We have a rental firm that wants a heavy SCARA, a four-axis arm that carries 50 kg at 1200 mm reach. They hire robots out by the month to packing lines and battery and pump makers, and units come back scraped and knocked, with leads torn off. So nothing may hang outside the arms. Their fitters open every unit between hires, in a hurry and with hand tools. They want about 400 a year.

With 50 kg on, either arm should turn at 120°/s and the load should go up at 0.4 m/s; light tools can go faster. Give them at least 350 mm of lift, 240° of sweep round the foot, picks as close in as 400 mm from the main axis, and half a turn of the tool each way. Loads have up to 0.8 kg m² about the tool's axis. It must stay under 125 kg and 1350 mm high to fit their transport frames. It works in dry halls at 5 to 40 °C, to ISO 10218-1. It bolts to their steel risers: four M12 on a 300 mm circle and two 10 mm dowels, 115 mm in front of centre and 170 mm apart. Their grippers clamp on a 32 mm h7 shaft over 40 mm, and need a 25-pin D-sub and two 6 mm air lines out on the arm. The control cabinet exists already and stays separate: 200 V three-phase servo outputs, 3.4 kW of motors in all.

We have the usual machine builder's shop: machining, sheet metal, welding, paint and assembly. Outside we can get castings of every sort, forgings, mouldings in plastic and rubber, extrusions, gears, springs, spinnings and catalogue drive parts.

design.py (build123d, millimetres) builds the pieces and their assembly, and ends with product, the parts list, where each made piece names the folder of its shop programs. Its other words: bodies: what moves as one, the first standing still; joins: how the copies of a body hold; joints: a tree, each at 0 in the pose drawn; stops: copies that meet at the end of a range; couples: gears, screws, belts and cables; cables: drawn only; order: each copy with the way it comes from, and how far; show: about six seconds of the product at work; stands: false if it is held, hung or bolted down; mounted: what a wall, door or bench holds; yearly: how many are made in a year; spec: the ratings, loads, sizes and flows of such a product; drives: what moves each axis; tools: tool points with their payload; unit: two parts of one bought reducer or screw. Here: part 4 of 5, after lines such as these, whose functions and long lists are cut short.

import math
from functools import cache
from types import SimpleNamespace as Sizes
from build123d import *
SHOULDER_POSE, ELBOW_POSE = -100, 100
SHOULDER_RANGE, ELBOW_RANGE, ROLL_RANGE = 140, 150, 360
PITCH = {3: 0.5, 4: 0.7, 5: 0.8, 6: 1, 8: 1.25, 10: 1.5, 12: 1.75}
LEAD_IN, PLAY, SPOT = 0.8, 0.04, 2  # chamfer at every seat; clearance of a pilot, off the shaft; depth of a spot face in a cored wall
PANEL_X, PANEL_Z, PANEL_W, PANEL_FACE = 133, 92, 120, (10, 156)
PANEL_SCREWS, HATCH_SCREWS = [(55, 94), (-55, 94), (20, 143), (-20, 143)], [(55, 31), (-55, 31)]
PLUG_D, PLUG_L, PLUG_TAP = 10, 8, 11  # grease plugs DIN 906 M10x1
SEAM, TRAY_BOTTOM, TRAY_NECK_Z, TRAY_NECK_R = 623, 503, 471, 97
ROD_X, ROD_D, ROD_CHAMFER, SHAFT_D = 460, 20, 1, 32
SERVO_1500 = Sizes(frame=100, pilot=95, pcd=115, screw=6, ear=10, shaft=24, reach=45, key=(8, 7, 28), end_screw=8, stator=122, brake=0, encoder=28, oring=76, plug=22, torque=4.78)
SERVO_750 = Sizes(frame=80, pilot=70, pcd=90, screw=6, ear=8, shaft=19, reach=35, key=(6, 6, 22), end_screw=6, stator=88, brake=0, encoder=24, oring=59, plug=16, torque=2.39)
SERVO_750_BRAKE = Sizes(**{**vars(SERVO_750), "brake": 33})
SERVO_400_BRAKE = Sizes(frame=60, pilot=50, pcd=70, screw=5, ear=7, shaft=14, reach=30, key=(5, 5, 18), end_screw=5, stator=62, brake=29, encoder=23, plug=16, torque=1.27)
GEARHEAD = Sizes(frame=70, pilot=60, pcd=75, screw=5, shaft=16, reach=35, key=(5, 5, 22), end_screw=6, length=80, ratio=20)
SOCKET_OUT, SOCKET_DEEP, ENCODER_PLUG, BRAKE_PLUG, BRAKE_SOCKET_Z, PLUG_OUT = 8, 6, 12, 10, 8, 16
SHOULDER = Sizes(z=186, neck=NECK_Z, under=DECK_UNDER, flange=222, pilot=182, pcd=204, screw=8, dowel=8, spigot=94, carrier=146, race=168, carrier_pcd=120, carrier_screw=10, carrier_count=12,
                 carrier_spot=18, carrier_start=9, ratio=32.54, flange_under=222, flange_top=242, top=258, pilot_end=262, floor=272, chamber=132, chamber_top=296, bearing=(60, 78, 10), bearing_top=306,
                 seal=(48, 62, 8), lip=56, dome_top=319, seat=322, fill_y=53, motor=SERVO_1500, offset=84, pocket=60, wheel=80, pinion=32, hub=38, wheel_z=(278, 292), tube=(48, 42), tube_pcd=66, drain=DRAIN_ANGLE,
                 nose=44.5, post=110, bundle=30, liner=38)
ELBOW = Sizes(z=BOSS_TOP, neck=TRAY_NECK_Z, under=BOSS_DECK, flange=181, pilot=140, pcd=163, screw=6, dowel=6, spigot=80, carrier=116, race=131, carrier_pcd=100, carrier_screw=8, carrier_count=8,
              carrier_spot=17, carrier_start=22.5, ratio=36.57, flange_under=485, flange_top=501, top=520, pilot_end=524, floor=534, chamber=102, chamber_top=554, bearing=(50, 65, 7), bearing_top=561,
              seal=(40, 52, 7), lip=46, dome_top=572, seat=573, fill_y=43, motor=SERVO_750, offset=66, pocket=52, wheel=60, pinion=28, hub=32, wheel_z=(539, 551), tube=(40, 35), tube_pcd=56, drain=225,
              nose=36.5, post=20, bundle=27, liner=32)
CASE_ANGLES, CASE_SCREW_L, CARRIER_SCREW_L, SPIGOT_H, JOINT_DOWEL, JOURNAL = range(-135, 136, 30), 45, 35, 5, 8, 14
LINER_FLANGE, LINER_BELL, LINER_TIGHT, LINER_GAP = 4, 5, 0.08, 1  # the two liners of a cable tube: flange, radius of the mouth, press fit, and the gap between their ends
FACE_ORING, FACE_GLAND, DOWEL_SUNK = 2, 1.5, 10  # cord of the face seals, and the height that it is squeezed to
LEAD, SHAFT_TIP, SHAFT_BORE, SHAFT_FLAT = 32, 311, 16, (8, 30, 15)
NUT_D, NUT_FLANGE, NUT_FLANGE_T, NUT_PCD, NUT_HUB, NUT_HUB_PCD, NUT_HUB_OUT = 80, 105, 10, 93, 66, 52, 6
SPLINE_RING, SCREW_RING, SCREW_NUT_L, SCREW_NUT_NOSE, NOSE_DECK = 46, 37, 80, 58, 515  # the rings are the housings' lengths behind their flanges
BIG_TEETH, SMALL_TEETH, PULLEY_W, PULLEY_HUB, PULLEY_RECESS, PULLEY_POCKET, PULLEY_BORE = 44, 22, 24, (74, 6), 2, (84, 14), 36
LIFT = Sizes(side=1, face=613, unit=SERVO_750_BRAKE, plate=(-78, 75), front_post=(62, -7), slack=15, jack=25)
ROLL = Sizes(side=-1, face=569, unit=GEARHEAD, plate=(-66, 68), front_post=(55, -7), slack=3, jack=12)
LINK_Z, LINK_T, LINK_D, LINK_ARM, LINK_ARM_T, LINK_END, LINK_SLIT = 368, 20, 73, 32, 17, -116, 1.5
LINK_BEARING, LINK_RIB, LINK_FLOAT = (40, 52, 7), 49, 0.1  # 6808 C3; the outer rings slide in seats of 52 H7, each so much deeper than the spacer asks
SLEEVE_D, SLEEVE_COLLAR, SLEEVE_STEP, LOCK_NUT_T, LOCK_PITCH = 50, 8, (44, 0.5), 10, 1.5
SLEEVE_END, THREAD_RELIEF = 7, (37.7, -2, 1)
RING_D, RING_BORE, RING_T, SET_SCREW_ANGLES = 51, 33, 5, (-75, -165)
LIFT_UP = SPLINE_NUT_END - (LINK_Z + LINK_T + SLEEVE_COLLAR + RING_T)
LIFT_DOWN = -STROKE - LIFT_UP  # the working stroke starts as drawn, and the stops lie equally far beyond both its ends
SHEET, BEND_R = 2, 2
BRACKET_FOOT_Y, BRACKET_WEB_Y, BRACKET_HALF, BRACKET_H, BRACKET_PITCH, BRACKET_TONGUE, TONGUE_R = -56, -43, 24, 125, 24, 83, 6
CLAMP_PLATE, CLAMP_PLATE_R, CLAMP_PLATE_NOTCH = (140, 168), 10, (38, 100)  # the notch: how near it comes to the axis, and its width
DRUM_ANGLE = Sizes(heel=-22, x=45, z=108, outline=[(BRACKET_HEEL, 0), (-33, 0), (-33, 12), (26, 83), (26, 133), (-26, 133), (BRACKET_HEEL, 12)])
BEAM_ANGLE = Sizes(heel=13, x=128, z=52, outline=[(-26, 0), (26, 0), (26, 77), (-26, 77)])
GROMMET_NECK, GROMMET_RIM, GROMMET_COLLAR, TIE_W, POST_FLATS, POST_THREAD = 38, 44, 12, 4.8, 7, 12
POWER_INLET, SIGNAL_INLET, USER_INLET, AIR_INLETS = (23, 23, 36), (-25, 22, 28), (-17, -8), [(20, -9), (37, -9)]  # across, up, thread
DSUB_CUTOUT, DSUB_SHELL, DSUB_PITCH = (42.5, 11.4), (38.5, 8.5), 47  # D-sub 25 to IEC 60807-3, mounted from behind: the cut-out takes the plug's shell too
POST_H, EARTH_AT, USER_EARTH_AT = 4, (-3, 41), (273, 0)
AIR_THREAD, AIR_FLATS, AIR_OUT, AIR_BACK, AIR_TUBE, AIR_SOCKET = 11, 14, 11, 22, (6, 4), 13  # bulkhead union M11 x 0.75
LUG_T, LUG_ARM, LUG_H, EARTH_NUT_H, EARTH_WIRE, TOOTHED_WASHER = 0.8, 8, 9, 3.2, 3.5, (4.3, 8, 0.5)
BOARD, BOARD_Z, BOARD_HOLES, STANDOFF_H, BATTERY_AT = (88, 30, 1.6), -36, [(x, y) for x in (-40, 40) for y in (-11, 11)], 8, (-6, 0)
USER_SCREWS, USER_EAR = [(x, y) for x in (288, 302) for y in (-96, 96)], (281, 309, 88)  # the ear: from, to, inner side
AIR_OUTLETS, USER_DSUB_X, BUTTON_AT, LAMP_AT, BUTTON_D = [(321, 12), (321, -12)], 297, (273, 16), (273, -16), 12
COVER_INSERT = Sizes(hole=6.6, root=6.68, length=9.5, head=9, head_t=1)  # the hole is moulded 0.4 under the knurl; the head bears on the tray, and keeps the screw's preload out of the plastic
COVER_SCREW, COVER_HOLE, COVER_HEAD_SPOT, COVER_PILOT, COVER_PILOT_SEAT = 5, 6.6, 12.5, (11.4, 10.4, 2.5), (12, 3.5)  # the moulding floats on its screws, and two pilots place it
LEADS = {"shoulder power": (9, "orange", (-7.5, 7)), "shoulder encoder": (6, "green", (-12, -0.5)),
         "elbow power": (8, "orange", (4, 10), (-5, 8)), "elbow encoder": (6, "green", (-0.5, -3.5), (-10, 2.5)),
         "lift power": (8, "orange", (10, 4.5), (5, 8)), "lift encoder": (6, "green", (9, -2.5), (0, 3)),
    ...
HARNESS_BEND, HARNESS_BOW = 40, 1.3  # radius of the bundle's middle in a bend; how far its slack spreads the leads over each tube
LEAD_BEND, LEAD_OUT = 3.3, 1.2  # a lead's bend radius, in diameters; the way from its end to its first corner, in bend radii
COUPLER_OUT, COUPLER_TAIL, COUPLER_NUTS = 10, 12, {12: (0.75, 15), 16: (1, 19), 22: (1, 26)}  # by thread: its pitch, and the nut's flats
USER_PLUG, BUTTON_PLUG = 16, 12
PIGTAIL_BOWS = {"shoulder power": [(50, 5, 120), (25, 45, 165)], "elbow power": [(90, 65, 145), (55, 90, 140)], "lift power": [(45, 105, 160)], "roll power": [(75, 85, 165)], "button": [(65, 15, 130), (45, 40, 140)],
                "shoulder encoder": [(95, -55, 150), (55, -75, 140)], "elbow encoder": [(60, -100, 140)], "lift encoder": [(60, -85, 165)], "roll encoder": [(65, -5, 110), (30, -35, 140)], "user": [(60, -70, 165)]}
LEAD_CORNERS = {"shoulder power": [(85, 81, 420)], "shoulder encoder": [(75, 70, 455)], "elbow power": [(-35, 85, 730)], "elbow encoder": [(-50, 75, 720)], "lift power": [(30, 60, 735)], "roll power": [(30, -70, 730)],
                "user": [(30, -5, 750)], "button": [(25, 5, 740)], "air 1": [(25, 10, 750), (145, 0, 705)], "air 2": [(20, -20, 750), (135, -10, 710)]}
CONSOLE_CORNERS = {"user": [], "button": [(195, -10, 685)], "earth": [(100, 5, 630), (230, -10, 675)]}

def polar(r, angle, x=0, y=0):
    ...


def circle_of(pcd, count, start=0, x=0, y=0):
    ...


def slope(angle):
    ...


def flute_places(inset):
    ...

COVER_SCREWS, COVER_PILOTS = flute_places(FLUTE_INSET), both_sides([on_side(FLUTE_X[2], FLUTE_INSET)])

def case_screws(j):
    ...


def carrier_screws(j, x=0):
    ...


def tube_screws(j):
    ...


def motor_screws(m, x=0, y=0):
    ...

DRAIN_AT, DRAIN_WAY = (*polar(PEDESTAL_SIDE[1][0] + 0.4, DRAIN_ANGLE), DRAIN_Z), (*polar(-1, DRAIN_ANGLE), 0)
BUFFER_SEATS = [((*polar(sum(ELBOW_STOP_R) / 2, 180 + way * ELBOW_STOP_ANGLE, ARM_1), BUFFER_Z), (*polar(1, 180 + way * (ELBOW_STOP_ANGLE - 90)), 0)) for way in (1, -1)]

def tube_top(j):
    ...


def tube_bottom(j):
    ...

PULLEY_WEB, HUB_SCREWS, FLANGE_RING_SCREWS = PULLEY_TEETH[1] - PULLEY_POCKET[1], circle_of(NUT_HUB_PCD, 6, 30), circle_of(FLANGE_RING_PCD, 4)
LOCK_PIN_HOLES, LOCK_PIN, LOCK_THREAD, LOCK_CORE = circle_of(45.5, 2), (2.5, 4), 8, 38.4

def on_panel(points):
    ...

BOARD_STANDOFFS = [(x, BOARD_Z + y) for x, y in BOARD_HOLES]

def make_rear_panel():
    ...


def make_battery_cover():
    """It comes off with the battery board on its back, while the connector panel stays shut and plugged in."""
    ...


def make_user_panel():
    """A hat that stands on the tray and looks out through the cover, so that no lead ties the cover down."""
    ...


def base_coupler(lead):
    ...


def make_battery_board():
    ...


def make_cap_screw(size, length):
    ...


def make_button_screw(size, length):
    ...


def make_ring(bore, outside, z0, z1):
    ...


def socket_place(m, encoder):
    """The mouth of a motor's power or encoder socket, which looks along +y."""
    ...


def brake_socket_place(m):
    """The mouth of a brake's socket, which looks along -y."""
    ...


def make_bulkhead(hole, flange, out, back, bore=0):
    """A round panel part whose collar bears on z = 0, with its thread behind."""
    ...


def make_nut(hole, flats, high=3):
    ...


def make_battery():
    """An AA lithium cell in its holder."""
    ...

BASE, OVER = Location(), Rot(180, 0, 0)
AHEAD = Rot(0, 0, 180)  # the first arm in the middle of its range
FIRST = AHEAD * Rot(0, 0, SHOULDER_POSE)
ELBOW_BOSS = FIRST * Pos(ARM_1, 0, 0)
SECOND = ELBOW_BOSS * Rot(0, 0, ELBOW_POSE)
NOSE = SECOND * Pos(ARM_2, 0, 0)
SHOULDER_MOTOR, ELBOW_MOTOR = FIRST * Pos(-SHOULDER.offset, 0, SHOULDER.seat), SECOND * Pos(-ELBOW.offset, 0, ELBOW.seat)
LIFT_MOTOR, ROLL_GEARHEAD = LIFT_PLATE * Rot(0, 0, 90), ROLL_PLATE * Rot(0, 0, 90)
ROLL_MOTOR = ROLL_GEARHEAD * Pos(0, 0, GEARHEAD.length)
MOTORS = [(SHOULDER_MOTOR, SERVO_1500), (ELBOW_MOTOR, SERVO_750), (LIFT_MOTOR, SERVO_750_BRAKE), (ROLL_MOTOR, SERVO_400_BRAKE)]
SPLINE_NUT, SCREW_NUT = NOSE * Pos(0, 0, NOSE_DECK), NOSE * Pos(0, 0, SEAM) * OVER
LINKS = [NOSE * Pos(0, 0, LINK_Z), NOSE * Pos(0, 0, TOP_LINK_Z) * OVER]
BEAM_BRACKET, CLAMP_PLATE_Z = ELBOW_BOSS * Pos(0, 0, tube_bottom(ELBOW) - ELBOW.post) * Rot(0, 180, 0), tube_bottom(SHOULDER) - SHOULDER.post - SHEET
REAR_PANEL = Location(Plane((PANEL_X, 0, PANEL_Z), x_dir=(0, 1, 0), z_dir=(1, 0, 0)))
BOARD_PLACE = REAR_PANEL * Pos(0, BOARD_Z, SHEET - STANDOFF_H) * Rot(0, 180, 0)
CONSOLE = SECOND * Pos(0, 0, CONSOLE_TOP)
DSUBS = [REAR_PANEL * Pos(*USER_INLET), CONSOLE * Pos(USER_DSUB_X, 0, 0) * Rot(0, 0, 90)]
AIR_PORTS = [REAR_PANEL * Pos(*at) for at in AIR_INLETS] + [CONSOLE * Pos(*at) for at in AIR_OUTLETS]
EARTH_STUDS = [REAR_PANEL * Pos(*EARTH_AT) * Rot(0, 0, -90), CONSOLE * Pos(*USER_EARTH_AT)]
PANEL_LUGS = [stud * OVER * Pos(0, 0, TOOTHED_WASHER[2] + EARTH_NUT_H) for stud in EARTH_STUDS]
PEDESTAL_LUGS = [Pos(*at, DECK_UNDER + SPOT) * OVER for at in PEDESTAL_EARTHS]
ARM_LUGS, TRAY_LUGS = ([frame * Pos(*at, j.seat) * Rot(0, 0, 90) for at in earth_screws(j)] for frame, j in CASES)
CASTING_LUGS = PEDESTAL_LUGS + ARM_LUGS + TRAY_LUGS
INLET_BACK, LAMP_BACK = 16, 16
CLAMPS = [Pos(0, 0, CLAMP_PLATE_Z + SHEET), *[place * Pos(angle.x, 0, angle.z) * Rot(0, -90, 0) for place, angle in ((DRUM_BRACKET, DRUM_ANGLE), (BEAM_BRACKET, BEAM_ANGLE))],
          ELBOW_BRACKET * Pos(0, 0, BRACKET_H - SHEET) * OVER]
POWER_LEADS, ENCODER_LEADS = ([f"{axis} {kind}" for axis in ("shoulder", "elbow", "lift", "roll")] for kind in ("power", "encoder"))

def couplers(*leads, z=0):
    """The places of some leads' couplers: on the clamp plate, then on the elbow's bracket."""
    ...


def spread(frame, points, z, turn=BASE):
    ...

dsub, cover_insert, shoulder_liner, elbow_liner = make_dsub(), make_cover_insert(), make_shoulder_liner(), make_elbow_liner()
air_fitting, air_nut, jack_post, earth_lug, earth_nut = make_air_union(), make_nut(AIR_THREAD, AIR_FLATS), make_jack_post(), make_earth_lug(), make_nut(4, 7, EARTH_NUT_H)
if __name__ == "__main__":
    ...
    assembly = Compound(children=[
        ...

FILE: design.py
        REAR_PANEL * make_rear_panel(),  # Rear panel-1
        REAR_PANEL * make_battery_cover(),  # Battery cover-1
        *[place * make_cap_screw(4, 8) for place in spread(REAR_PANEL, on_panel(PANEL_SCREWS + HATCH_SCREWS), SHEET)],  # Panel screw
        REAR_PANEL * Pos(*POWER_INLET[:2], SHEET) * make_bulkhead(POWER_INLET[2], 42, 18, INLET_BACK, 30),  # Power inlet-1
        REAR_PANEL * Pos(*POWER_INLET[:2]) * OVER * make_nut(POWER_INLET[2], 41),  # Power inlet nut-1
        REAR_PANEL * Pos(*SIGNAL_INLET[:2], SHEET) * make_bulkhead(SIGNAL_INLET[2], 34, 18, INLET_BACK, 22),  # Signal inlet-1
        REAR_PANEL * Pos(*SIGNAL_INLET[:2]) * OVER * make_nut(SIGNAL_INLET[2], 32),  # Signal inlet nut-1
        *[stud * Pos(0, 0, SHEET) * make_button_screw(4, 12) for stud in EARTH_STUDS],  # Earth stud
        *[stud * OVER * make_ring(*TOOTHED_WASHER[:2], 0, TOOTHED_WASHER[2]) for stud in EARTH_STUDS],  # Toothed washer
        *[lug * Pos(0, 0, z) * earth_nut for lug in PANEL_LUGS for z in (-EARTH_NUT_H, LUG_T)],  # Earth nut
        *[lug * earth_lug for lug in PANEL_LUGS + CASTING_LUGS],  # Earth lug
        *[lug * Pos(0, 0, LUG_T) * make_cap_screw(4, 8) for lug in CASTING_LUGS],  # Earth screw
        *[place * dsub for place in DSUBS],  # User socket
        *[place * jack_post for frame in DSUBS for place in spread(frame, circle_of(DSUB_PITCH, 2), SHEET)],  # Jack post
        *[place * Pos(0, 0, SHEET) * Rot(0, 0, 30) * air_fitting for place in AIR_PORTS],  # Air fitting
        *[place * Rot(0, 0, 30) * OVER * air_nut for place in AIR_PORTS],  # Air fitting nut
        *[place * make_ring(3, 4.2, 0, STANDOFF_H) for place in spread(REAR_PANEL, BOARD_STANDOFFS, SHEET, OVER)],  # Standoff
        BOARD_PLACE * make_battery_board(),  # Battery board-1
        BOARD_PLACE * Pos(*BATTERY_AT, BOARD[2]) * make_battery(),  # Battery-1
        *[place * make_cap_screw(3, 6) for place in spread(BOARD_PLACE, BOARD_HOLES, BOARD[2])],  # Board screw
        CONSOLE * Rot(0, 0, 90) * make_user_panel(),  # User panel-1
        *[place * make_cap_screw(5, 12) for place in spread(SECOND, USER_SCREWS, SEAM + SHEET)],  # User panel screw
        CONSOLE * Pos(*BUTTON_AT, SHEET) * make_bulkhead(BUTTON_D, 15, 3, LAMP_BACK),  # Brake release button-1
        CONSOLE * Pos(*LAMP_AT, SHEET) * make_bulkhead(BUTTON_D, 15, 4, LAMP_BACK),  # Drive lamp-1
        *[place * make_nut(BUTTON_D, 15) for place in spread(CONSOLE, [BUTTON_AT, LAMP_AT], 0, OVER)],  # Button nut
    ])


# ---------------------------------------------------------------- product

UP, DOWN = [0, 0, 1], [0, 0, -1]


def point(frame, x=0, y=0, z=0):
    return [round(v, 3) for v in (frame * Pos(x, y, z)).position]


def heading(frame, x, y, z):
    return [round(v, 4) for v in ((frame * Pos(x, y, z)).position - frame.position).normalized()]


def each(name, first, last=None):
    """The copies 1 to first, or first to last."""
    return [f"{name}-{k}" for k in (range(first, last + 1) if last else range(1, first + 1))]


def one(*names):
    return [f"{name}-1" for name in names]


def thread(d, at, z0, z1, male=False, pitch=None):
    return [{"male": male, "d": d, "pitch": pitch or PITCH[d], "from": [x, y, z0], "to": [x, y, z1]} for x, y in at]


def made(name, material, finish, **more):
    return {name: {"folder": name.lower().replace(" ", "_"), "material": material, "finish": finish, **more}}


def bought(name, what, material="steel", finish="steel", grams=None, **more):
    return {name: {"bought": what, "material": material, "finish": finish, **({"grams": grams} if grams else {}), **more}}


def standard(**parts):
    return {name.replace("_", " ").replace("Oring", "O-ring"): {"bought": what} for name, what in parts.items()}


def servo(name, m, what, stator, rotor, encoder, brake=0):
    return {**bought(f"{name} stator", what, "aluminium", "black paint", stator), **bought(f"{name} rotor", what, grams=rotor, threads=thread(m.end_screw, [(0, 0)], -m.reach, 16 - m.reach)),
            **bought(f"{name} encoder", what, "plastic", "dark grey plastic", encoder), **(bought(f"{name} brake", what, finish="blackened steel", grams=brake) if brake else {})}


def reducer(name, j, what, case, carrier, bearing, gear, ring):
    bearing_name, low = "ball bearing 68{:02d} {}x{}x{}".format(j.bearing[0] // 5, *j.bearing), j.z - SPIGOT_H
    return {**bought(f"{name} reducer case", what, finish="blackened steel", grams=case, threads=thread(j.screw, case_screws(j), j.flange_top, j.flange_under)),
            **bought(f"{name} reducer carrier", what, grams=carrier, threads=thread(j.carrier_screw, carrier_screws(j), j.z, j.z + 20) + thread(4, tube_screws(j), low, low + 10)),
            **bought(f"{name} main bearing", what, grams=bearing), **bought(f"{name} centre gear", what, grams=gear),
            **bought(f"{name} lower bearing inner", what, grams=ring), **bought(f"{name} lower bearing outer", what, grams=ring),
            **bought(f"{name} gear bearing inner", bearing_name), **bought(f"{name} gear bearing outer", bearing_name),
            **bought(f"{name} seal", "rotary shaft seal DIN 3760 {}x{}x{} NBR".format(*j.seal), "rubber NBR", "black rubber"),
            **bought(f"{name} case washer", f"hardened washer ISO 7089 M{j.screw}, 300 HV", finish="blackened steel"),
            **bought(f"{name} post", f"hexagon spacer M4 x {j.post}, male and female", finish="zinc steel", threads=thread(4, [(0, 0)], 0, -POST_THREAD, True) + thread(4, [(0, 0)], j.post, j.post - POST_THREAD))}


def diamond_pin(name, d):
    return bought(name, f"shouldered diamond locating pin {d}x{2 * DOWEL_SUNK}, hardened and ground, round shank p6, relieved head {d - PLAY:g}")


def panel_part(name, what, hole, pitch, back, material, finish, grams):
    return bought(name, what, material, finish, grams, threads=thread(hole, [(0, 0)], 0, -back, True, pitch))


def panel_nut(name, hole, pitch):
    return bought(name, f"panel nut M{hole}x{pitch}", "brass", "nickel", threads=thread(hole, [(0, 0)], 0, 3, False, pitch))


def coupler(name, what, d, grams):
    return panel_part(name, f"keyed panel socket M{d} on a lead's end, {what}", d, COUPLER_NUTS[d][0], -COUPLER_OUT, "brass", "nickel", grams)


def put(copies, way=None, travel=None, **more):
    return {"put": [copies] if isinstance(copies, str) else copies, **({"from": way, "travel": travel} if way else {}), **more}


def group(name, *steps):
    return {"group": name, "steps": list(steps)}


def moves(frame, *steps):
    """Straight moves along a link's axes."""
    return [[round(v, 3) for v in (frame * Pos(*step)).position - frame.position] for step in steps]


def reducer_steps(name, fasteners):
    """The centre gear comes loose with its reducer. It takes its upper bearing on the press, standing on its own end, and is then lowered into the carrier."""
    parts = lambda *names: one(*[f"{name} {part}" for part in names])
    gear = group(f"{name} gear", put(parts("centre gear", "lower bearing inner", "lower bearing outer")), put(parts("gear bearing inner", "gear bearing outer"), UP, 40))
    return group(f"{name} reducer", put(parts("reducer carrier", "reducer case") + each(f"{name} main bearing", 2)), put(f"{name} tube O-ring-1", DOWN, 10), gear, put(f"@{name} gear", UP, 80),
                 put(f"{name} tube-1", DOWN, 150), put(f"{name} liner-1", DOWN, 80), put(fasteners, DOWN, 20), put(f"{name} case O-ring-1", UP, 100))


PLATE_PINS = one("Nut plate dowel", "Nut plate diamond pin")
POWER_PLUGS = ["Shoulder power plug-1", *each("Power plug", 3)]
# Each coupler with its nut and its plug, by lead
BASE_PLUGS = dict(zip([*POWER_LEADS, "user", *ENCODER_LEADS, "button"], zip(
    one("Shoulder power coupler") + each("Power coupler", 3) + one("User coupler") + each("Encoder coupler", 4) + one("Button coupler"),
    one("Large coupler nut") + each("Coupler nut", 4) + each("Small coupler nut", 5),
    ["Shoulder power plug-2"] + each("Power plug", 4, 6) + one("User plug") + each("Encoder plug", 5, 8) + one("Button plug"))))
ARM_PLUGS = {"user": ("User coupler-2", "Coupler nut-5", "User plug-2"), "button": ("Button coupler-2", "Small coupler nut-6", "Button plug-2")}


def plug_steps(k):
    return [put(plug, path=moves(MOTORS[k - 1][0], (0, 8, 0), (0, 0, 150))) for plug in (POWER_PLUGS[k - 1], f"Encoder plug-{k}")]


def base_plug_step(lead):
    """In through the panel's window, along its row, and down."""
    (x, y), row_end = base_coupler(lead), CLAMP_PLATE[0] / 2
    return put(BASE_PLUGS[lead][2], path=[[0, 0, 10], [row_end - x, 0, 0], [0, -y, 0], [PANEL_X, 0, 0]])


def geared_motor_steps(name, k, key, washer, screw):
    return group(f"{name} motor", put(one(f"{name} stator", f"{name} rotor", f"{name} encoder")), put(key, heading(MOTORS[k - 1][0], 1, 0, 0), 60),
                 put(f"{name} pinion-1", DOWN, 50), put(washer, DOWN, 10), put(screw, DOWN, 20))


def link_steps(k, sleeve, *more):
    up, down = heading(LINKS[k - 1], 0, 0, 1), heading(LINKS[k - 1], 0, 0, -1)
    rings = lambda n: [f"Link bearing inner-{n}", f"Link bearing outer-{n}"]
    return [group(f"link {k}", put(f"Link-{k}"), put(rings(2 * k - 1), down, 10), put(f"Link spacer-{k}", up, 20), put(rings(2 * k), up, 10), put(sleeve, up, 35), *more), put(f"@link {k}", down, 100),
            *[put(f"Half ring-{2 * k - 1 + n}", heading(LINKS[k - 1], 0, way, 0), 30) for n, way in enumerate((1, -1))], put(f"Lock nut-{k}", down, 60), put(f"Clamp screw-{k}", heading(LINKS[k - 1], 0, -1, 0), 30),
            *[put(f"Sleeve set screw-{2 * k - 1 + n}", heading(LINKS[k - 1], *polar(1, angle), 0), 25) for n, angle in enumerate(SET_SCREW_ANGLES)]]


def clamp_steps(k, holder, grommet, *more):
    """The ties are drawn tight only when the harness is in"""
    return group(f"clamp {k}", put(holder), put(grommet, heading(CLAMPS[k - 1], 0, 0, 1), 20), put(f"Harness tie-{k}", heading(CLAMPS[k - 1], 0, 0, -1), 15), *more)


def cover_screw_steps():
    """Each goes in through its flute; the elbow is swung by hand until the driver clears the first arm."""
    ways = [moves(SECOND, (0, 0, -62), [10 * (b - a) for a, b in zip(at, out)]) for at, out in zip(COVER_SCREWS, flute_places(0))]
    return [put(f"Cover {part}-{k + 1}", path=way) for k, way in enumerate(ways) for part in ("washer", "screw")]


def earth_steps(k):
    return [put(each("Earth lug", 2 * k + 4, 2 * k + 5), UP, 220), put(each("Earth screw", 2 * k + 2, 2 * k + 3), UP, 220)]


def stop(body, at, along):
    return [body, [round(v, 3) for v in at], [round(v, 4) for v in along.normalized()]]


def bent(body, r, *corners):
    """Straight from corner to corner, and round each with the radius r."""
    points = [Vector(*corner) for corner in corners]
    ways = [(b - a).normalized() for a, b in zip(points, points[1:])]
    stops = [(points[0], ways[0])]
    for corner, before, after in zip(points[1:], ways, ways[1:]):
        angle, inward = before.get_angle(after), (after - before * before.dot(after)).normalized()
        centre, count = corner - before * r * slope(angle / 2) + inward * r, math.ceil(angle / 30)
        for along, across in (polar(1, angle * k / count) for k in range(count + 1)):
            stops.append((centre + (before * across - inward * along) * r, before * along + inward * across))
    return [stop(body, *place) for place in (*stops, (points[-1], ways[-1]))]


def run(lead, body, start, end, frame=BASE, corners=()):
    """Out of one place and into another, whose z both point along the lead."""
    r = LEAD_BEND * LEADS[lead][0]
    return bent(body, r, point(start), point(start, z=LEAD_OUT * r), *[point(frame, *corner) for corner in corners], point(end, z=LEAD_OUT * r), point(end))


def at_clamp(lead, k):
    """Where a lead leaves the collar of a grommet; with the links straight ahead, it lies without twist."""
    a, b = LEADS[lead][2 + k // 2]
    return CLAMPS[k] * Pos(*[(-a, -b), (-a, b), (a, b), (a, -b)][k], -GROMMET_COLLAR) * OVER


def at_plug(place):
    return place * Pos(0, 0, PLUG_OUT)


def at_lug(place):
    return place * Pos(LUG_ARM, 0, LUG_H)


def behind(panel, x, y, back):
    return panel * Pos(x, y, SHEET - back) * OVER


def under(coupler_place):
    return coupler_place * Pos(0, 0, -COUPLER_TAIL) * OVER


def upright(body, frame, a, b, z):
    return stop(body, point(frame, a, b, z), Vector(UP))


def through_shoulder(lead):
    """Up through the clamp plate and the tube, and round the bend into the drum's clamp."""
    (a, b), mouth, level = LEADS[lead][2], tube_top(SHOULDER) + LINER_FLANGE, SHOULDER.seat + DRUM_ANGLE.z
    bend = level - HARNESS_BEND
    return [upright("base", AHEAD, a, b, CLAMP_PLATE_Z + SHEET), upright("first arm", FIRST, a, b, mouth), upright("first arm", FIRST, HARNESS_BOW * a, HARNESS_BOW * b, (mouth + bend) / 2),
            *bent("first arm", HARNESS_BEND - a, point(FIRST, a, b, bend - 1), point(FIRST, a, b, level - a), point(at_clamp(lead, 1)))[1:]]


def through_elbow(lead):
    """From the beam's clamp round the bend, and up through the tube and the bracket over it."""
    (a, b), mouth, top = LEADS[lead][3], tube_top(ELBOW) + LINER_FLANGE, ELBOW.seat + BRACKET_H - SHEET
    level = tube_bottom(ELBOW) - ELBOW.post - BEAM_ANGLE.z
    return [*bent("first arm", HARNESS_BEND + a, point(at_clamp(lead, 2)), point(ELBOW_BOSS, a, b, level - a), point(ELBOW_BOSS, a, b, tube_bottom(ELBOW))),
            *[upright("second arm", SECOND, *at) for at in ((a, b, mouth), (HARNESS_BOW * a, HARNESS_BOW * b, (mouth + top) / 2), (a, b, top))]]


def cable(lead, *ways):
    """Its ways in a row; where two meet, the place stands once."""
    stops = [place for way in ways for place in way]
    return {"d": LEADS[lead][0], "finish": f"{LEADS[lead][1]} plastic", "through": [place for place, before in zip(stops, [None, *stops]) if not before or math.dist(place[1], before[1]) > 0.5]}


def harness_lead(lead, start, end, low_corners=()):
    """From the pedestal to its end in the drum or in the second arm."""
    if len(LEADS[lead]) == 3:
        last = [run(lead, "first arm", at_clamp(lead, 1), end, FIRST, LEAD_CORNERS[lead])]
    else:
        last = [through_elbow(lead), run(lead, "second arm", at_clamp(lead, 3), end, SECOND, LEAD_CORNERS.get(lead, ()))]
    return cable(lead, run(lead, "base", start, at_clamp(lead, 0), BASE, low_corners), through_shoulder(lead), *last)


def pigtail(lead, start):
    """From the rear panel to its plug, in a bow that lets the panel come out."""
    return cable(lead, run(lead, "base", start, at_plug(couplers(lead, z=COUPLER_OUT)[0]), BASE, PIGTAIL_BOWS[lead]))


def motor_leads(k):
    """The power lead and the encoder lead of one motor, each with its pigtail."""
    (frame, m), leads = MOTORS[k], []
    for encoder, lead, inlet in ((False, POWER_LEADS[k], POWER_INLET), (True, ENCODER_LEADS[k], SIGNAL_INLET)):
        leads += [pigtail(lead, behind(REAR_PANEL, *polar(inlet[2] / 4, 90 * k + 225, *inlet[:2]), INLET_BACK)), harness_lead(lead, under(couplers(lead)[0]), at_plug(frame * socket_place(m, encoder)))]
    return leads


def console_leads(lead, inlet, outlet):
    """The pigtail from the rear panel, the lead through both joints, and the pigtail to the user panel."""
    base, arm = couplers(lead)
    return [pigtail(lead, inlet), harness_lead(lead, under(base), at_plug(arm * Pos(0, 0, COUPLER_OUT))), cable(lead, run(lead, "second arm", under(arm), outlet, SECOND, CONSOLE_CORNERS[lead]))]


BUTTON_BACK = behind(CONSOLE, *BUTTON_AT, LAMP_BACK)


def hinge(name, on, moves, frame, z, **more):
    return {"name": name, "type": "hinge", "on": on, "moves": moves, "at": point(frame, z=z), "axis": UP, **more}


SHOULDER_RATIO, ELBOW_RATIO = (j.ratio * j.wheel / j.pinion for j in (SHOULDER, ELBOW))
BELT_RATIO, PEAK, REDUCER_EFFICIENCY, BELT_EFFICIENCY = BIG_TEETH / SMALL_TEETH, 3, 0.8, 0.9


def drive(joint, name, rated, speed, peak=PEAK, **more):
    return {"joint": joint, "by": one(f"{name} stator", f"{name} rotor"), "rated": int(rated), "peak": int(peak * rated), "speed": speed, **more}


WHITE, SCREW_SPLINE = "#ececee paint", "ball screw spline 32x32, hollow shaft, with rotary screw nut and preloaded rotary double spline nut for a static moment of 900 Nm"
PLANETARY = "two-stage planetary gearbox 70 frame 20:1, 77 Nm, 6000 rpm, output on two preloaded tapered roller bearings, 3200 N radial"
LIFT_BELT, ROLL_BELT = "timing belt HTD 1072-8M-20, aramid cord, 1400 N working pull", "timing belt HTD 1072-8M-20, polyurethane with carbon cord, 2400 N working pull"
REAR, FRONT = [1, 0, 0], [-1, 0, 0]

SLEEVE_THREAD = thread(LINK_BEARING[0], [(0, 0)], -SLEEVE_END, THREAD_RELIEF[1], True, LOCK_PITCH)

product = {
    "name": "SCARA robot, 50 kg at 1200 mm",
    "yearly": 400,
    "pieces": {
        **made("Pedestal", "cast iron", WHITE), **made("First arm", "aluminium A356", WHITE), **made("Tray", "aluminium A356", WHITE),
        **made("Shoulder cap", "aluminium A356", WHITE), **made("Elbow lid", "aluminium A356", WHITE), **made("Arm cover", "ABS", WHITE), **made("Quill cover", "ABS", WHITE),
        **made("Nose flange", "aluminium 6061-T6", "#2aa9b3 paint"), **made("Nut plate", "aluminium 6061-T6", "aluminium"), **made("Nut pulley", "aluminium 6061-T6", "aluminium"),
        **made("Lift motor plate", "aluminium 6061-T6", "aluminium"), **made("Roll motor plate", "aluminium 6061-T6", "aluminium"),
        **made("Shoulder pinion", "case-hardening steel 16MnCr5", "steel"), **made("Elbow pinion", "case-hardening steel 16MnCr5", "steel"),
        **made("Shoulder tube", "steel C45", "blackened steel"), **made("Elbow tube", "steel C45", "blackened steel"),
        **made("Shoulder liner", "acetal (POM)", "white plastic"), **made("Elbow liner", "acetal (POM)", "white plastic"),
        **made("Guide rod", "hardened shaft steel", "chrome"), **made("Link", "steel C45", "nickel"),
        **made("Link sleeve", "stainless steel 303", "stainless steel", threads=SLEEVE_THREAD), **made("Top sleeve", "steel C45", "nickel", threads=SLEEVE_THREAD),
        **made("Lock nut", "steel C45", "nickel", threads=thread(LINK_BEARING[0], [(0, 0)], 0, -LOCK_THREAD, False, LOCK_PITCH)), **made("Half ring", "wear steel 450 HB", "blackened steel"),
        **made("Buffer ring", "rubber NBR", "black rubber"), **made("Buffer seat", "aluminium 6061-T6", "aluminium"), **made("Pulley flange", "steel DC01", "zinc steel"),
        **made("Rear panel", "steel DC01", WHITE), **made("Battery cover", "steel DC01", WHITE), **made("User panel", "steel DC01", WHITE), **made("Clamp plate", "steel DC01", "zinc steel"),
        **made("Floor plate", "steel DC01", "zinc steel"), **made("Link spacer", "stainless steel 303", "stainless steel"), **made("Cable bracket", "steel DC01", "zinc steel"), **made("Battery board", "FR4", "green"),
        **made("Drum bracket", "steel DC01", "zinc steel"), **made("Beam bracket", "steel DC01", "zinc steel"),
        **reducer("Shoulder", SHOULDER, "hollow cycloidal reducer 50C, 32.54:1, 490 Nm, with main bearings, output seal, centre gear on a 6812 ball bearing, and tapped flange", 4600, 7400, 700, 1700, 52),
        **reducer("Elbow", ELBOW, "hollow cycloidal reducer 27C, 36.57:1, 265 Nm, with main bearings, output seal, centre gear on a 6810 ball bearing, and tapped flange", 2900, 3500, 370, 950, 26),
        **servo("Shoulder", SERVO_1500, "AC servo motor 200 V 1500 W 3000 rpm with shaft seal and absolute encoder", 3500, 1500, 200),
        **servo("Elbow", SERVO_750, "AC servo motor 200 V 750 W 3000 rpm with shaft seal and absolute encoder", 1600, 700, 120),
        **servo("Lift", SERVO_750_BRAKE, "AC servo motor 200 V 750 W 3000 rpm with 24 V 4 Nm brake and absolute encoder", 1600, 780, 120, 750),
        **servo("Roll", SERVO_400_BRAKE, "high-inertia AC servo motor 200 V 400 W 3000 rpm, 6000 at most, with 24 V 1.3 Nm brake and absolute encoder", 750, 400, 90, 360),
        **bought("Gearhead case", PLANETARY, finish="blackened steel", grams=1750, threads=thread(5, motor_screws(GEARHEAD), 0, 12) + thread(5, motor_screws(SERVO_400_BRAKE), GEARHEAD.length, GEARHEAD.length - 12)),
        **bought("Gearhead output", PLANETARY, grams=350, threads=thread(6, [(0, 0)], -GEARHEAD.reach, 16 - GEARHEAD.reach)), **bought("Gearhead sun", PLANETARY, grams=110),
        **bought("Quill shaft", SCREW_SPLINE, finish="chrome", grams=3900), **bought("Spline nut housing", SCREW_SPLINE, grams=850), **bought("Screw nut housing", SCREW_SPLINE, grams=750),
        **{name: part for nut, grams in (("Spline nut", 1600), ("Screw nut", 1200)) for name, part in bought(nut, SCREW_SPLINE, grams=grams, threads=thread(5, HUB_SCREWS, NUT_FLANGE_T + NUT_HUB_OUT, NUT_FLANGE_T + NUT_HUB_OUT - 14)).items()},
        **bought("Lift pulley", "timing pulley HTD 22-8M-20, flanged, bore 19 with keyway", finish="blackened steel"), **bought("Roll pulley", "timing pulley HTD 22-8M-20, flanged, bore 16 with keyway", finish="blackened steel"),
        **bought("Lift belt", LIFT_BELT, "rubber", "black rubber", 120), **bought("Roll belt", ROLL_BELT, "polyurethane", "black rubber", 100),
        **bought("Lift buffer", "polyurethane ring buffer 70x36x25, 90 Shore A", "polyurethane", "#d9a441 plastic", 85), **bought("Bore cap", "push-in cap for a 16 mm bore", "LDPE", "black plastic", flexible=True),
        **bought("Rod bushing", "flanged linear ball bushing LMF20UU", grams=180), **bought("Link bearing inner", "ball bearing 6808-2RS C3 40x52x7"), **bought("Link bearing outer", "ball bearing 6808-2RS C3 40x52x7"),
        **bought("Shoulder key", "parallel key DIN 6885 A 8x7x28"), **bought("Motor key", "parallel key DIN 6885 A 6x6x22"),
        **bought("Gearhead key", "parallel key DIN 6885 A 5x5x22"), **bought("Roll key", "parallel key DIN 6885 A 5x5x18"),
        **diamond_pin("Carrier dowel", JOINT_DOWEL), **diamond_pin("Shoulder case dowel", SHOULDER.dowel), **diamond_pin("Elbow case dowel", ELBOW.dowel), **diamond_pin("Nut plate diamond pin", 6),
        **bought("Shoulder end washer", "shaft end washer 8.5x30x3"), **bought("End washer", "shaft end washer 6.5x25x3"),
        **bought("Elbow carrier washer", "hardened washer ISO 7089 M8, 300 HV", finish="blackened steel"), **bought("Toothed washer", "toothed lock washer DIN 6798 A 4.3", "spring steel", "zinc steel"),
        **bought("Grease plug", "screw plug DIN 906 M10x1", threads=thread(PLUG_D, [(0, 0)], 0, -PLUG_L, True, 1)),
        **bought("Shoulder buffer", "polyurethane bush 16x26x17, 90 Shore A", "polyurethane", "#ececee plastic", 7),
        **bought("Elbow buffer", "polyurethane buffer 24x14 with M6 stud", "polyurethane", "#ececee plastic", 14, threads=thread(6, [(0, 0)], 0, -12, True)),
        **bought("Cover insert", "headed heat-set insert M5, 9.5 long, knurl 7, head 9, for a 6.6 hole", "brass", "brass", threads=thread(COVER_SCREW, [(0, 0)], 0, -COVER_INSERT.length)),
        **bought("Harness grommet", "split grommet 30x38x2 with collar", "rubber", "black rubber"), **bought("Elbow grommet", "split grommet 27x38x2 with collar", "rubber", "black rubber"),
        **bought("Harness tie", "cable tie 4.8 mm", "PA6", "white plastic", 1),
        **bought("Earth lug", "serrated ring terminal M4, bent, 2.5 mm2", "copper", "tin", 1),
        **bought("Jack post", "D-sub jack post M3", "brass", "nickel", threads=thread(3, [(0, 0)], 0, -5, True) + thread(3, [(0, 0)], POST_H, 1)),
        **bought("Shoulder power plug", "keyed servo power plug, 4 poles, 630 V 30 A", "plastic", "black plastic", 30),
        **bought("Power plug", "keyed servo power plug, 4 poles, 250 V 20 A", "plastic", "black plastic", 15), **bought("Encoder plug", "keyed encoder plug, 7 poles", "plastic", "black plastic", 8),
        **bought("User plug", "keyed plug, 25 poles", "plastic", "black plastic", 15), **bought("Button plug", "keyed plug, 6 poles, 2 A", "plastic", "black plastic", 8),
        **bought("Brake plug", "keyed brake plug, 2 poles, 2 A", "plastic", "black plastic", 5),
        **coupler("Shoulder power coupler", "4 poles, 630 V 30 A", SERVO_1500.plug, 40), **coupler("Power coupler", "4 poles, 250 V 20 A", SERVO_750.plug, 20), **coupler("Encoder coupler", "7 poles", ENCODER_PLUG, 10),
        **coupler("User coupler", "25 poles", USER_PLUG, 20), **coupler("Button coupler", "6 poles, 2 A", BUTTON_PLUG, 10),
        **{name: part for size, d in (("Large coupler", SERVO_1500.plug), ("Coupler", USER_PLUG), ("Small coupler", BUTTON_PLUG)) for name, part in panel_nut(f"{size} nut", d, COUPLER_NUTS[d][0]).items()},
        **panel_part("Power inlet", "circular panel connector M36, 22 poles, 250 V, 4 x 32 A and 18 x 16 A, keyed, with sealed backshell", POWER_INLET[2], 1.5, INLET_BACK, "brass", "nickel", 140), **panel_nut("Power inlet nut", POWER_INLET[2], 1.5),
        **panel_part("Signal inlet", "circular panel connector M28, 26 poles, keyed", SIGNAL_INLET[2], 1.5, INLET_BACK, "brass", "nickel", 80), **panel_nut("Signal inlet nut", SIGNAL_INLET[2], 1.5),
        **panel_part("Air fitting", "push-in bulkhead union for 6 mm tube, 10 bar", AIR_THREAD, 0.75, AIR_BACK, "brass", "nickel", 12), **panel_nut("Air fitting nut", AIR_THREAD, 0.75),
        **panel_part("Brake release button", "push button 12 mm, two changeover contacts, 24 V 2 A", BUTTON_D, 0.75, LAMP_BACK, "plastic", "white plastic", 6),
        **panel_part("Drive lamp", "panel indicator 12 mm, LED, 24 V", BUTTON_D, 0.75, LAMP_BACK, "plastic", "white plastic", 5), **panel_nut("Button nut", BUTTON_D, 0.75),
        **bought("User socket", "D-sub 25 panel socket", finish="nickel", grams=14, threads=thread(3, circle_of(DSUB_PITCH, 2), 0, -3)),
        **bought("Battery", "lithium cell ER14505 3.6 V in board holder", "plastic", "black plastic", 24),
        **standard(Shoulder_case_Oring="ORING 182x3", Elbow_case_Oring="ORING 140x3", Shoulder_tube_Oring="ORING 48x2", Elbow_tube_Oring="ORING 40x2", Shoulder_motor_Oring="ORING 76x2", Elbow_motor_Oring="ORING 59x2",
                   Shoulder_carrier_screw="ISO4762 M10x35", Shoulder_case_screw="ISO4762 M8x45", Shoulder_end_screw="ISO4762 M8x16", Elbow_carrier_screw="ISO4762 M8x35", Elbow_case_screw="ISO4762 M6x45",
                   Clamp_plate_screw="ISO4762 M4x8", End_screw="ISO4762 M6x16", Flange_screw="ISO4762 M5x16", Nut_screw="ISO4762 M6x20", Pulley_screw="ISO4762 M5x25",
                   Nut_plate_screw="ISO4762 M6x30", Bushing_screw="ISO4762 M5x16", Lift_motor_screw="ISO4762 M6x16", Roll_motor_screw="ISO4762 M5x16", Slot_screw="ISO4762 M6x20", Slot_washer="ISO7089 M6",
                   Clamp_screw="ISO4762 M5x20", Cover_screw="ISO4762 M5x60", Cover_washer="ISO7089 M5", Quill_cover_screw="ISO4762 M4x10", Bracket_screw="ISO4762 M4x8", Board_screw="ISO4762 M3x6",
                   Cap_screw="ISO7380 M5x12", Lid_screw="ISO7380 M5x12", Tube_screw="ISO4762 M4x12", Gearhead_screw="ISO7380 M5x16", Panel_screw="ISO4762 M4x8", Earth_stud="ISO7380 M4x12",
                   Shoulder_motor_screw="ISO4762 M6x20", Elbow_motor_screw="ISO4762 M6x16", Shoulder_stop_screw="ISO4762 M10x20", Floor_plate_screw="ISO7380 M4x8", Tension_screw="ISO4026 M4x12", Lift_tension_screw="ISO4026 M4x25",
                   Drain_Oring="ORING 10x2", Earth_screw="ISO4762 M4x8", Earth_nut="ISO4032 M4", Sleeve_set_screw="ISO4026 M4x8", Nut_plate_dowel="ISO2338 6x20",
                   Buffer_seat_screw="ISO4762 M5x40", Pulley_flange_screw="ISO7380 M3x8", User_panel_screw="ISO4762 M5x12",
                   Small_insert="INSERT M4x8", Standoff="STANDOFF M3x8"),
    },
    "bodies": {
        "base": one("Pedestal"),
        "first arm": one("First arm", "Shoulder reducer case", "Shoulder case dowel", "Shoulder gear bearing outer", "Shoulder seal", "Shoulder case O-ring", "Shoulder stator", "Shoulder encoder", "Shoulder motor O-ring",
                         "Shoulder cap", "Elbow lid", "Shoulder stop screw", "Shoulder buffer", "Elbow reducer carrier", "Elbow lower bearing outer", "Elbow tube", "Elbow tube O-ring", "Drum bracket", "Beam bracket", "Elbow grommet",
                         "Shoulder power plug", "Encoder plug")
        + each("Shoulder main bearing", 2) + each("Shoulder case screw", 10) + each("Shoulder case washer", 10) + each("Cap screw", 5) + each("Lid screw", 4) + each("Elbow buffer", 2)
        + each("Elbow carrier screw", 8) + each("Elbow carrier washer", 8) + each("Elbow post", 2) + each("Tube screw", 2) + each("Elbow liner", 2) + each("Harness tie", 2, 3) + each("Earth lug", 6, 7) + each("Earth screw", 4, 5)
        + ["Carrier dowel-2", "Drain O-ring-2", "Grease plug-5", "Harness grommet-2"] + each("Shoulder motor screw", 4) + each("Grease plug", 2, 3) + each("Bracket screw", 2) + each("Bracket screw", 5, 6),
        "shoulder gear": one("Shoulder centre gear", "Shoulder gear bearing inner", "Shoulder lower bearing inner"),
        "shoulder rotor": one("Shoulder rotor", "Shoulder pinion", "Shoulder key", "Shoulder end washer", "Shoulder end screw"),
        "second arm": one("Tray", "Elbow reducer case", "Elbow case dowel", "Elbow gear bearing outer", "Elbow seal", "Elbow case O-ring", "Elbow stator", "Elbow encoder", "Elbow motor O-ring", "Nose flange",
                          "Spline nut housing", "Screw nut housing", "Nut plate", "Buffer seat", "Lift buffer", "Lift motor plate", "Lift stator", "Lift brake", "Lift encoder", "Roll motor plate", "Gearhead case",
                          "Roll stator", "Roll brake", "Roll encoder", "Roll belt", "Lift belt", "Arm cover", "Quill cover", "User panel", "Brake release button", "Drive lamp")
        + each("Elbow main bearing", 2) + each("Elbow case screw", 10) + each("Elbow case washer", 10) + each("Elbow motor screw", 4) + each("Flange screw", 4) + each("Nut screw", 12)
        + each("Nut plate screw", 4) + PLATE_PINS + each("Buffer seat screw", 3) + each("Rod bushing", 2) + each("Bushing screw", 8) + each("Lift motor screw", 4) + each("Gearhead screw", 4)
        + each("Roll motor screw", 4) + each("Slot washer", 6) + each("Slot screw", 6) + each("Cover insert", 12) + each("Cover screw", 12) + each("Cover washer", 12) + each("Small insert", 6) + each("Quill cover screw", 6)
        + each("Bracket screw", 3, 4) + each("Power plug", 3) + each("Encoder plug", 2, 4) + each("User panel screw", 4) + each("Jack post", 3, 4) + each("Air fitting", 3, 4) + each("Air fitting nut", 3, 4)
        + each("Button nut", 2) + each("Tension screw", 2) + each("Lift tension screw", 2) + each("Earth nut", 3, 4) + each("Earth lug", 8, 9) + each("Earth screw", 6, 7)
        + [*ARM_PLUGS["user"], *ARM_PLUGS["button"]] + each("Brake plug", 2) + ["Grease plug-4", "Cable bracket-1", "Elbow grommet-2", "Harness tie-4", "User socket-2", "Earth stud-2", "Toothed washer-2", "Earth lug-2"],
        "elbow gear": one("Elbow centre gear", "Elbow gear bearing inner", "Elbow lower bearing inner"),
        "elbow rotor": one("Elbow rotor", "Elbow pinion", "Motor key", "End washer", "End screw"),
        "carriage": one("Guide rod") + each("Link", 2) + each("Link bearing outer", 4) + each("Clamp screw", 2),
        "quill": one("Quill shaft", "Bore cap", "Link sleeve", "Top sleeve", "Buffer ring") + each("Link spacer", 2) + each("Half ring", 4) + each("Lock nut", 2) + each("Link bearing inner", 4) + each("Sleeve set screw", 4),
        "screw nut": ["Screw nut-1", "Nut pulley-2", "Pulley flange-2"] + each("Pulley screw", 7, 12) + each("Pulley flange screw", 5, 8),
        "lift rotor": one("Lift rotor", "Lift pulley") + ["Motor key-2", "End washer-2", "End screw-2"],
        "spline nut": one("Spline nut", "Nut pulley", "Pulley flange") + each("Pulley screw", 6) + each("Pulley flange screw", 4),
        "roll pulley": one("Gearhead output", "Gearhead key", "Roll pulley") + ["End washer-3", "End screw-3"],
        "roll rotor": one("Roll rotor", "Roll key", "Gearhead sun"),
    },
    # Screws are class 12.9 in the drives, and all screws and lock nuts in metal pieces are set with medium threadlocker.
    # The screws of the arm cover and the quill cover have a nylon patch (DIN 267-28) instead, since the liquid cracks ABS.
    # On the aluminium links the reducers' screws stand on hardened washers, and are drawn up to 21 kN (M8) and 11.5 kN (M6): 155 MPa under the washer.
    "joins": [
        # The case O-rings are stretched over their pilots
        *[[f"{name} {ring}-1", holder, "press"] for name, link in (("Shoulder", "First arm-1"), ("Elbow", "Tray-1")) for ring, holder in (("seal", link), ("gear bearing inner", f"{name} centre gear-1"), ("case O-ring", f"{name} reducer case-1"))],
        # A setting tool holds each diamond pin with its lands square to the line to its pilot, or to the nut plate's round dowel.
        ["Carrier dowel-1", "Pedestal-1", "press"], *[[dowel, "First arm-1", "press"] for dowel in ("Carrier dowel-2", "Shoulder case dowel-1")], *[[dowel, "Tray-1", "press"] for dowel in PLATE_PINS + one("Elbow case dowel")],
        *[[link, "Guide rod-1", "clamp"] for link in each("Link", 2)],
        *[[liner, f"{name} tube-1", how] for name in ("Shoulder", "Elbow") for liner in each(f"{name} liner", 2) for how in ("press", "snap")],
        ["Buffer ring-1", "Link sleeve-1", "glue"], ["Lift buffer-1", "Buffer seat-1", "glue"], ["Shoulder buffer-1", "Shoulder stop screw-1", "glue"], ["Bore cap-1", "Quill shaft-1", "press"],
        *[join for k, (grommet, holder) in enumerate(zip(each("Harness grommet", 2) + each("Elbow grommet", 2), one("Clamp plate", "Drum bracket", "Beam bracket", "Cable bracket")))
          for join in ([grommet, holder, "snap"], [f"Harness tie-{k + 1}", grommet, "clamp"])],
        *[[insert, "Arm cover-1", "press"] for insert in each("Cover insert", 12) + each("Small insert", 6)],  # they go in hot, and the plastic flows into their knurls
        *[[standoff, "Battery cover-1", "press"] for standoff in each("Standoff", 4)], ["Battery-1", "Battery board-1", "solder"],  # the holder is soldered, and the cell clips into it
        # Each plug is pushed in and held by a latch of its own
        *[[plug, f"{name} {part}-1", "press"] for k, name in enumerate(("Shoulder", "Elbow", "Lift", "Roll")) for plug, part in ((POWER_PLUGS[k], "stator"), (f"Encoder plug-{k + 1}", "encoder"))],
        *[[plug, socket, "press"] for socket, _, plug in (*BASE_PLUGS.values(), *ARM_PLUGS.values())], ["Brake plug-1", "Lift brake-1", "press"], ["Brake plug-2", "Roll brake-1", "press"],
    ],
    "joints": [
        hinge("shoulder", "base", "first arm", BASE, SHOULDER.flange_under, range=[-SHOULDER_RANGE - SHOULDER_POSE, SHOULDER_RANGE - SHOULDER_POSE]),
        hinge("elbow", "first arm", "second arm", ELBOW_BOSS, ELBOW.flange_under, range=[-ELBOW_RANGE - ELBOW_POSE, ELBOW_RANGE - ELBOW_POSE]),
        # The last 89 mm of the stroke lie below the foot, so the robot stands on a riser or at the edge of a table.
        {"name": "lift", "type": "slide", "on": "second arm", "moves": "carriage", "at": point(SECOND, ROD_X, 0, NOSE_DECK), "axis": UP, "range": [LIFT_DOWN, LIFT_UP]},
        hinge("roll", "carriage", "quill", NOSE, LINK_Z + LINK_T / 2, range=[-ROLL_RANGE, ROLL_RANGE]),
        hinge("shoulder gear", "first arm", "shoulder gear", BASE, SHOULDER.chamber_top), hinge("shoulder rotor", "first arm", "shoulder rotor", SHOULDER_MOTOR, 0),
        hinge("elbow gear", "second arm", "elbow gear", SECOND, ELBOW.chamber_top), hinge("elbow rotor", "second arm", "elbow rotor", ELBOW_MOTOR, 0),
        hinge("screw nut", "second arm", "screw nut", SCREW_NUT, 0), hinge("lift rotor", "second arm", "lift rotor", LIFT_MOTOR, 0),
        hinge("spline nut", "second arm", "spline nut", SPLINE_NUT, 0), hinge("roll pulley", "second arm", "roll pulley", ROLL_GEARHEAD, 0), hinge("roll rotor", "second arm", "roll rotor", ROLL_MOTOR, 0),
    ],
    # Shoulder and elbow are limited by the controller's safety-rated position and speed monitoring (ISO 10218-1, 5.12.3), which slows each so that it can always stop inside its range.
    # Their buffers meet the pedestal's lug at 169 and the tray's keel at 155 degrees, and end a move by hand or at set-up speed.
    "stops": [{"joint": "lift", "at": LIFT_UP, "between": ["Buffer ring-1", "Spline nut-1"]}, {"joint": "lift", "at": LIFT_DOWN, "between": ["Top sleeve-1", "Lift buffer-1"]}],
    "couples": [
        *[couple for name, j in (("Shoulder", SHOULDER), ("Elbow", ELBOW)) for couple in (
            {"follows": f"{name.lower()} gear", "drive": name.lower(), "ratio": -j.ratio, "between": one(f"{name} centre gear", f"{name} reducer carrier"), "unit": True},
            {"follows": f"{name.lower()} rotor", "drive": f"{name.lower()} gear", "ratio": -j.wheel / j.pinion, "between": one(f"{name} pinion", f"{name} centre gear")})],
        {"follows": "screw nut", "drive": "lift", "ratio": -360 / LEAD, "between": one("Screw nut", "Quill shaft"), "unit": True},
        {"follows": "lift rotor", "drive": "screw nut", "between": ["Lift pulley-1", "Nut pulley-2"], "belt": "Lift belt-1"},
        {"follows": "spline nut", "drive": "roll", "ratio": 1, "between": one("Spline nut", "Quill shaft"), "unit": True},
        {"follows": "roll pulley", "drive": "spline nut", "between": one("Roll pulley", "Nut pulley"), "belt": "Roll belt-1"},
        {"follows": "roll rotor", "drive": "roll pulley", "ratio": GEARHEAD.ratio, "between": one("Gearhead sun", "Gearhead output"), "unit": True},
    ],
    # While the shaft rolls, the controller turns the screw nut along with it, so that the height holds.
    # The speeds are each axis's highest, with a light tool. The controller scales them by the payload that is set, down to a half at 50 kg (141 Nm at the elbow),
    # and holds the side force on the lowered shaft to 600 N: 335 Nm about the middle of the double spline nut, which bears 900.
    # About the shaft it allows 1.0 kg m2 at rated and 2.45 at reduced acceleration, 11 and 26 times the roll motor's own through 40:1.
    # The roll's driver stops at twice the rated torque: 48 Nm at the gearhead, and 1770 N in the belt.
    "drives": [
        drive("shoulder", "Shoulder", SERVO_1500.torque * SHOULDER_RATIO * REDUCER_EFFICIENCY, 270), drive("elbow", "Elbow", SERVO_750.torque * ELBOW_RATIO * REDUCER_EFFICIENCY, 300),
        drive("lift", "Lift", SERVO_750.torque * BELT_RATIO * 2000 * math.pi / LEAD * BELT_EFFICIENCY, 1000, brake=True, **{"with": "roll"}),
        drive("roll", "Roll", SERVO_400_BRAKE.torque * GEARHEAD.ratio * BELT_RATIO * BELT_EFFICIENCY, 900, peak=2, brake=True),
    ],
    "tools": [{"on": "Quill shaft-1", "at": point(NOSE, z=SHAFT_TIP), "payload_kg": 50}],
    # Supply, all from the controller cabinet, which also holds the fuses, the drivers, the stop button and the contactor that cuts the motors' current and the drivers' brake outputs:
    #   the stop button has the drivers brake at peak torque, then opens the contactor (stop category 1); without current it shorts each motor through a braking resistor
    #   200 V three-phase servo outputs, power inlet, shoulder 9 A (27 A peak) on 4 x 2.5 mm2 and the 32 A contacts; elbow and lift 4.4 A (13 A peak) and roll 2.6 A (5.2 A peak) on 4 x 0.75 mm2
    #   24 V 0.4 A brake outputs for lift and roll, power inlet, button lead, through the button's two resting contacts to the brake plugs; without current both brakes hold, the lift's with 1570 N
    #   24 V 2 A release supply, fused ahead of the contactor and so alive after a stop, power inlet, button lead: while the button is held, its contacts put both brakes on it (ISO 10218-1, 5.13),
    #     and the shorted lift motor lets the shaft sink slowly or be pushed up
    #   24 V 0.02 A for the drive lamp; the button lead's six cores are the two brake outputs, release supply, lamp, 0 V and a spare
    #   5 V 0.6 A and serial data for the four encoders, signal inlet, one shielded lead each
    #   3.6 V 0.2 mA encoder backup from the battery board, into the encoder leads at the signal inlet, with a loop that lets the battery cover come off
    #   25 user wires between the two D-sub sockets, and two air tubes 6 x 4 for 8 bar
    #   earth, 2.5 mm2, one wire to a lug and one lug to a screw: inlet to pedestal, pedestal to rear panel and to first arm, first arm to tray, tray to user panel
    # Each lead through the joints is a finished, tested length with a coupler, plug, lug or push-in end at both ends; the plugs are at most 22 across, and pass liners and clamp holes one by one.
    # The leads are greased torsion cable for 360 degrees a metre, and twist only between the two clamps of a joint: 140 degrees in 392 mm at the shoulder, 150 in 421 at the elbow.
    "cables": [
        *[lead for k in range(len(MOTORS)) for lead in motor_leads(k)],
        *console_leads("user", behind(REAR_PANEL, *USER_INLET, SHEET + 12), behind(CONSOLE, USER_DSUB_X, 0, SHEET + 12)),
        *console_leads("button", behind(REAR_PANEL, *POWER_INLET[:2], INLET_BACK), BUTTON_BACK),
        *[harness_lead(name, behind(REAR_PANEL, *inlet, AIR_BACK), behind(CONSOLE, *outlet, AIR_BACK), [(85, inlet[0], 12)]) for name, inlet, outlet in zip(("air 1", "air 2"), AIR_INLETS, AIR_OUTLETS)],
        *[cable("brake", run("brake", "second arm", BUTTON_BACK, at_plug(frame * brake_socket_place(m)), SECOND, [(240, drive.side * 30, 690)])) for (frame, m), drive in zip(MOTORS[2:], (LIFT, ROLL))],
        cable("lamp", run("lamp", "second arm", BUTTON_BACK, behind(CONSOLE, *LAMP_AT, LAMP_BACK))),
        cable("battery", run("battery", "base", BOARD_PLACE * Pos(31, 0, BOARD[2]), behind(REAR_PANEL, SIGNAL_INLET[0] - 10, SIGNAL_INLET[1], INLET_BACK), BASE, [(45, -31, 60), (45, -35, 105)])),
        cable("earth", run("earth", "base", behind(REAR_PANEL, POWER_INLET[0], POWER_INLET[1] + 13, INLET_BACK), at_lug(PEDESTAL_LUGS[0]), BASE, [(45, 23, 115), (45, 26, 145)])),
        cable("earth", run("earth", "base", at_lug(PANEL_LUGS[0]), at_lug(PEDESTAL_LUGS[1]), BASE, [(45, 0, 115), (45, 0, 145)])),
        cable("earth", run("earth", "base", at_lug(PEDESTAL_LUGS[2]), at_clamp("earth", 0), BASE, [(90, -26, 35)]), through_shoulder("earth"),
              run("earth", "first arm", at_clamp("earth", 1), at_lug(ARM_LUGS[0]), FIRST, [(65, 60, 420)])),
        cable("earth", run("earth", "first arm", at_lug(ARM_LUGS[1]), at_clamp("earth", 2), FIRST, [(150, 20, 410)]), through_elbow("earth"),
              run("earth", "second arm", at_clamp("earth", 3), at_lug(TRAY_LUGS[0]), SECOND, [(5, 50, 724)])),
        cable("earth", run("earth", "second arm", at_lug(TRAY_LUGS[1]), at_lug(PANEL_LUGS[1]), SECOND, CONSOLE_CORNERS["earth"])),
    ],
    "order": [
        reducer_steps("Shoulder", each("Shoulder post", 4)),
        # The harness comes ready on the clamp plate, and is fed up through the tube, plugs first.
        clamp_steps(1, "Clamp plate-1", "Harness grommet-1", put([socket for socket, _, _ in BASE_PLUGS.values()], DOWN, 15), put([nut for _, nut, _ in BASE_PLUGS.values()], UP, 15)),
        group("pedestal", put("Pedestal-1"), put(one("Carrier dowel", "Drain O-ring"), UP, 60), put("@Shoulder reducer", UP, 190), put(each("Shoulder carrier screw", 12), DOWN, 220), put("Grease plug-1", [-v for v in DRAIN_WAY], 30),
              put(each("Earth lug", 3, 5), DOWN, 180), put(each("Earth screw", 3), DOWN, 190), put("@clamp 1", DOWN, 80), put(each("Clamp plate screw", 4), DOWN, 80),
              put("Floor plate-1", DOWN, 10), put(each("Floor plate screw", 4), DOWN, 20)),
        put("@pedestal"),
        group("first arm", put("First arm-1"), put("Shoulder seal-1", DOWN, 100), put("Shoulder case dowel-1", DOWN, 30), put("Shoulder stop screw-1", DOWN, 30), put("Shoulder buffer-1", DOWN, 25),
              put(["Carrier dowel-2", "Drain O-ring-2"], UP, 20), *[put(f"Elbow buffer-{k + 1}", heading(FIRST, *[-v for v in along]), 30) for k, (_, along) in enumerate(BUFFER_SEATS)]),
        put("@first arm", UP, 140), put(each("Shoulder case washer", 10), UP, 220), put(each("Shoulder case screw", 10), UP, 270), put("Shoulder liner-2", UP, 240),
        geared_motor_steps("Shoulder", 1, "Shoulder key-1", "Shoulder end washer-1", "Shoulder end screw-1"), put("Shoulder motor O-ring-1", UP, 180), put("@Shoulder motor", UP, 230), put(each("Shoulder motor screw", 4), UP, 180),
        put("Grease plug-2", heading(FIRST, -1, 0, 0), 20), put("Grease plug-3", UP, 180), *earth_steps(1),
        clamp_steps(2, "Drum bracket-1", "Harness grommet-2"), put("@clamp 2", UP, 180), put(each("Bracket screw", 2), UP, 220), *plug_steps(1),
        group("second arm",
              reducer_steps("Elbow", each("Elbow post", 2) + each("Tube screw", 2)), put("@Elbow reducer"),
              group("tray", put("Tray-1"), put("Elbow seal-1", DOWN, 110), put("Elbow case dowel-1", DOWN, 45), put(PLATE_PINS, UP, 20)), put("@tray", UP, 130),
              put(each("Elbow case washer", 10), UP, 100), put(each("Elbow case screw", 10), UP, 150), put("Elbow liner-2", UP, 120),
              geared_motor_steps("Elbow", 2, "Motor key-1", "End washer-1", "End screw-1"), put("Elbow motor O-ring-1", UP, 70), put("@Elbow motor", UP, 120), put(each("Elbow motor screw", 4), UP, 150),
              put("Grease plug-4", UP, 150), *earth_steps(2),
              put(one("Spline nut housing", "Spline nut"), UP, 230), put(each("Nut screw", 6), UP, 130), put("Rod bushing-1", UP, 150), put(each("Bushing screw", 4), UP, 130),
              put("Nut pulley-1", UP, 110), put(each("Pulley screw", 6), UP, 120), put("Nose flange-1", DOWN, 100), put(each("Flange screw", 4), DOWN, 120),
              group("roll motor", put(one("Roll stator", "Roll rotor", "Roll brake", "Roll encoder")), put("Roll key-1", heading(ROLL_MOTOR, 1, 0, 0), 40)),
              group("roll drive", put(one("Gearhead case", "Gearhead output", "Gearhead sun")), put("Roll motor plate-1", DOWN, 45), put(each("Gearhead screw", 4), DOWN, 50), put("Gearhead key-1", heading(ROLL_MOTOR, 1, 0, 0), 50),
                    put("Roll pulley-1", DOWN, 40), put("End washer-3", DOWN, 10), put("End screw-3", DOWN, 20), put("@roll motor", UP, 40), put(each("Roll motor screw", 4), UP, 150),
                    put(each("Tension screw", 2), heading(SECOND, -1, 0, 0), 20), put("Roll belt-1", in_place="wound")),  # each belt is endless, and is slipped over its pulley's flange
              put("@roll drive", UP, 120), put(each("Slot washer", 3), UP, 200), put(each("Slot screw", 3), UP, 220), put("Pulley flange-1", UP, 80), put(each("Pulley flange screw", 4), UP, 80),

              group("lift drive", put(one("Lift stator", "Lift rotor", "Lift brake", "Lift encoder")), put("Lift motor plate-1", DOWN, 45), put(each("Lift motor screw", 4), UP, 160), put("Motor key-2", heading(LIFT_MOTOR, 1, 0, 0), 50),
                    put("Lift pulley-1", DOWN, 40), put("End washer-2", DOWN, 10), put("End screw-2", DOWN, 20), put(each("Lift tension screw", 2), heading(SECOND, -1, 0, 0), 30)),
              # The lift drive goes in with its belt hanging on the pulley and round the front post, and waits at the inner end of its slots with the screws loose.
              put("@lift drive", UP, 200), put(each("Slot washer", 4, 6), UP, 160), put(each("Slot screw", 4, 6), UP, 180),
              # The screw nut never leaves its shaft: both go down together, through the slack belt and the spline nut.
              # The belt's path is then 1042 mm, and 1065 over the nut pulley's flange, so its 1072 slip on by hand; then the drive is drawn back and screwed tight.
              group("ball screw", put(one("Quill shaft", "Screw nut housing", "Screw nut")), put("Nut plate-1", UP, 560), put(each("Nut screw", 7, 12), DOWN, 30), put("Nut pulley-2", DOWN, 320),
                    put(each("Pulley screw", 7, 12), DOWN, 45), put("Pulley flange-2", DOWN, 280), put(each("Pulley flange screw", 5, 8), DOWN, 20), put("Rod bushing-2", UP, 50), put(each("Bushing screw", 5, 8), UP, 60),
                    put("Buffer seat-1", UP, 540), put(each("Buffer seat screw", 3), UP, 80), put("Lift buffer-1", UP, 490), put("Bore cap-1", UP, 20)),
              put("@ball screw", UP, 400), put("Lift belt-1", in_place="wound"), put(each("Nut plate screw", 4), UP, 80), put("Guide rod-1", UP, 400),
              *link_steps(1, "Link sleeve-1", put("Buffer ring-1", UP, 10)), *link_steps(2, "Top sleeve-1"),
              clamp_steps(4, "Cable bracket-1", "Elbow grommet-2"), put("@clamp 4", UP, 220), put(each("Bracket screw", 3, 4), UP, 220),
              group("user panel", put("User panel-1"), put(one("Brake release button", "Drive lamp") + each("Air fitting", 3, 4) + ["Earth stud-2"], UP, 25),
                    put(each("Button nut", 2) + each("Air fitting nut", 3, 4) + ["Toothed washer-2"], DOWN, 25), put("Earth nut-3", DOWN, 25), put("Earth lug-2", DOWN, 25), put("Earth nut-4", DOWN, 25),
                    put("User socket-2", DOWN, 25), put(each("Jack post", 3, 4), UP, 15)),
              put("@user panel", UP, 70), put(each("User panel screw", 4), UP, 120), put(each("Brake plug", 2), path=moves(SECOND, (8, 0, 0), (0, 0, 80))),
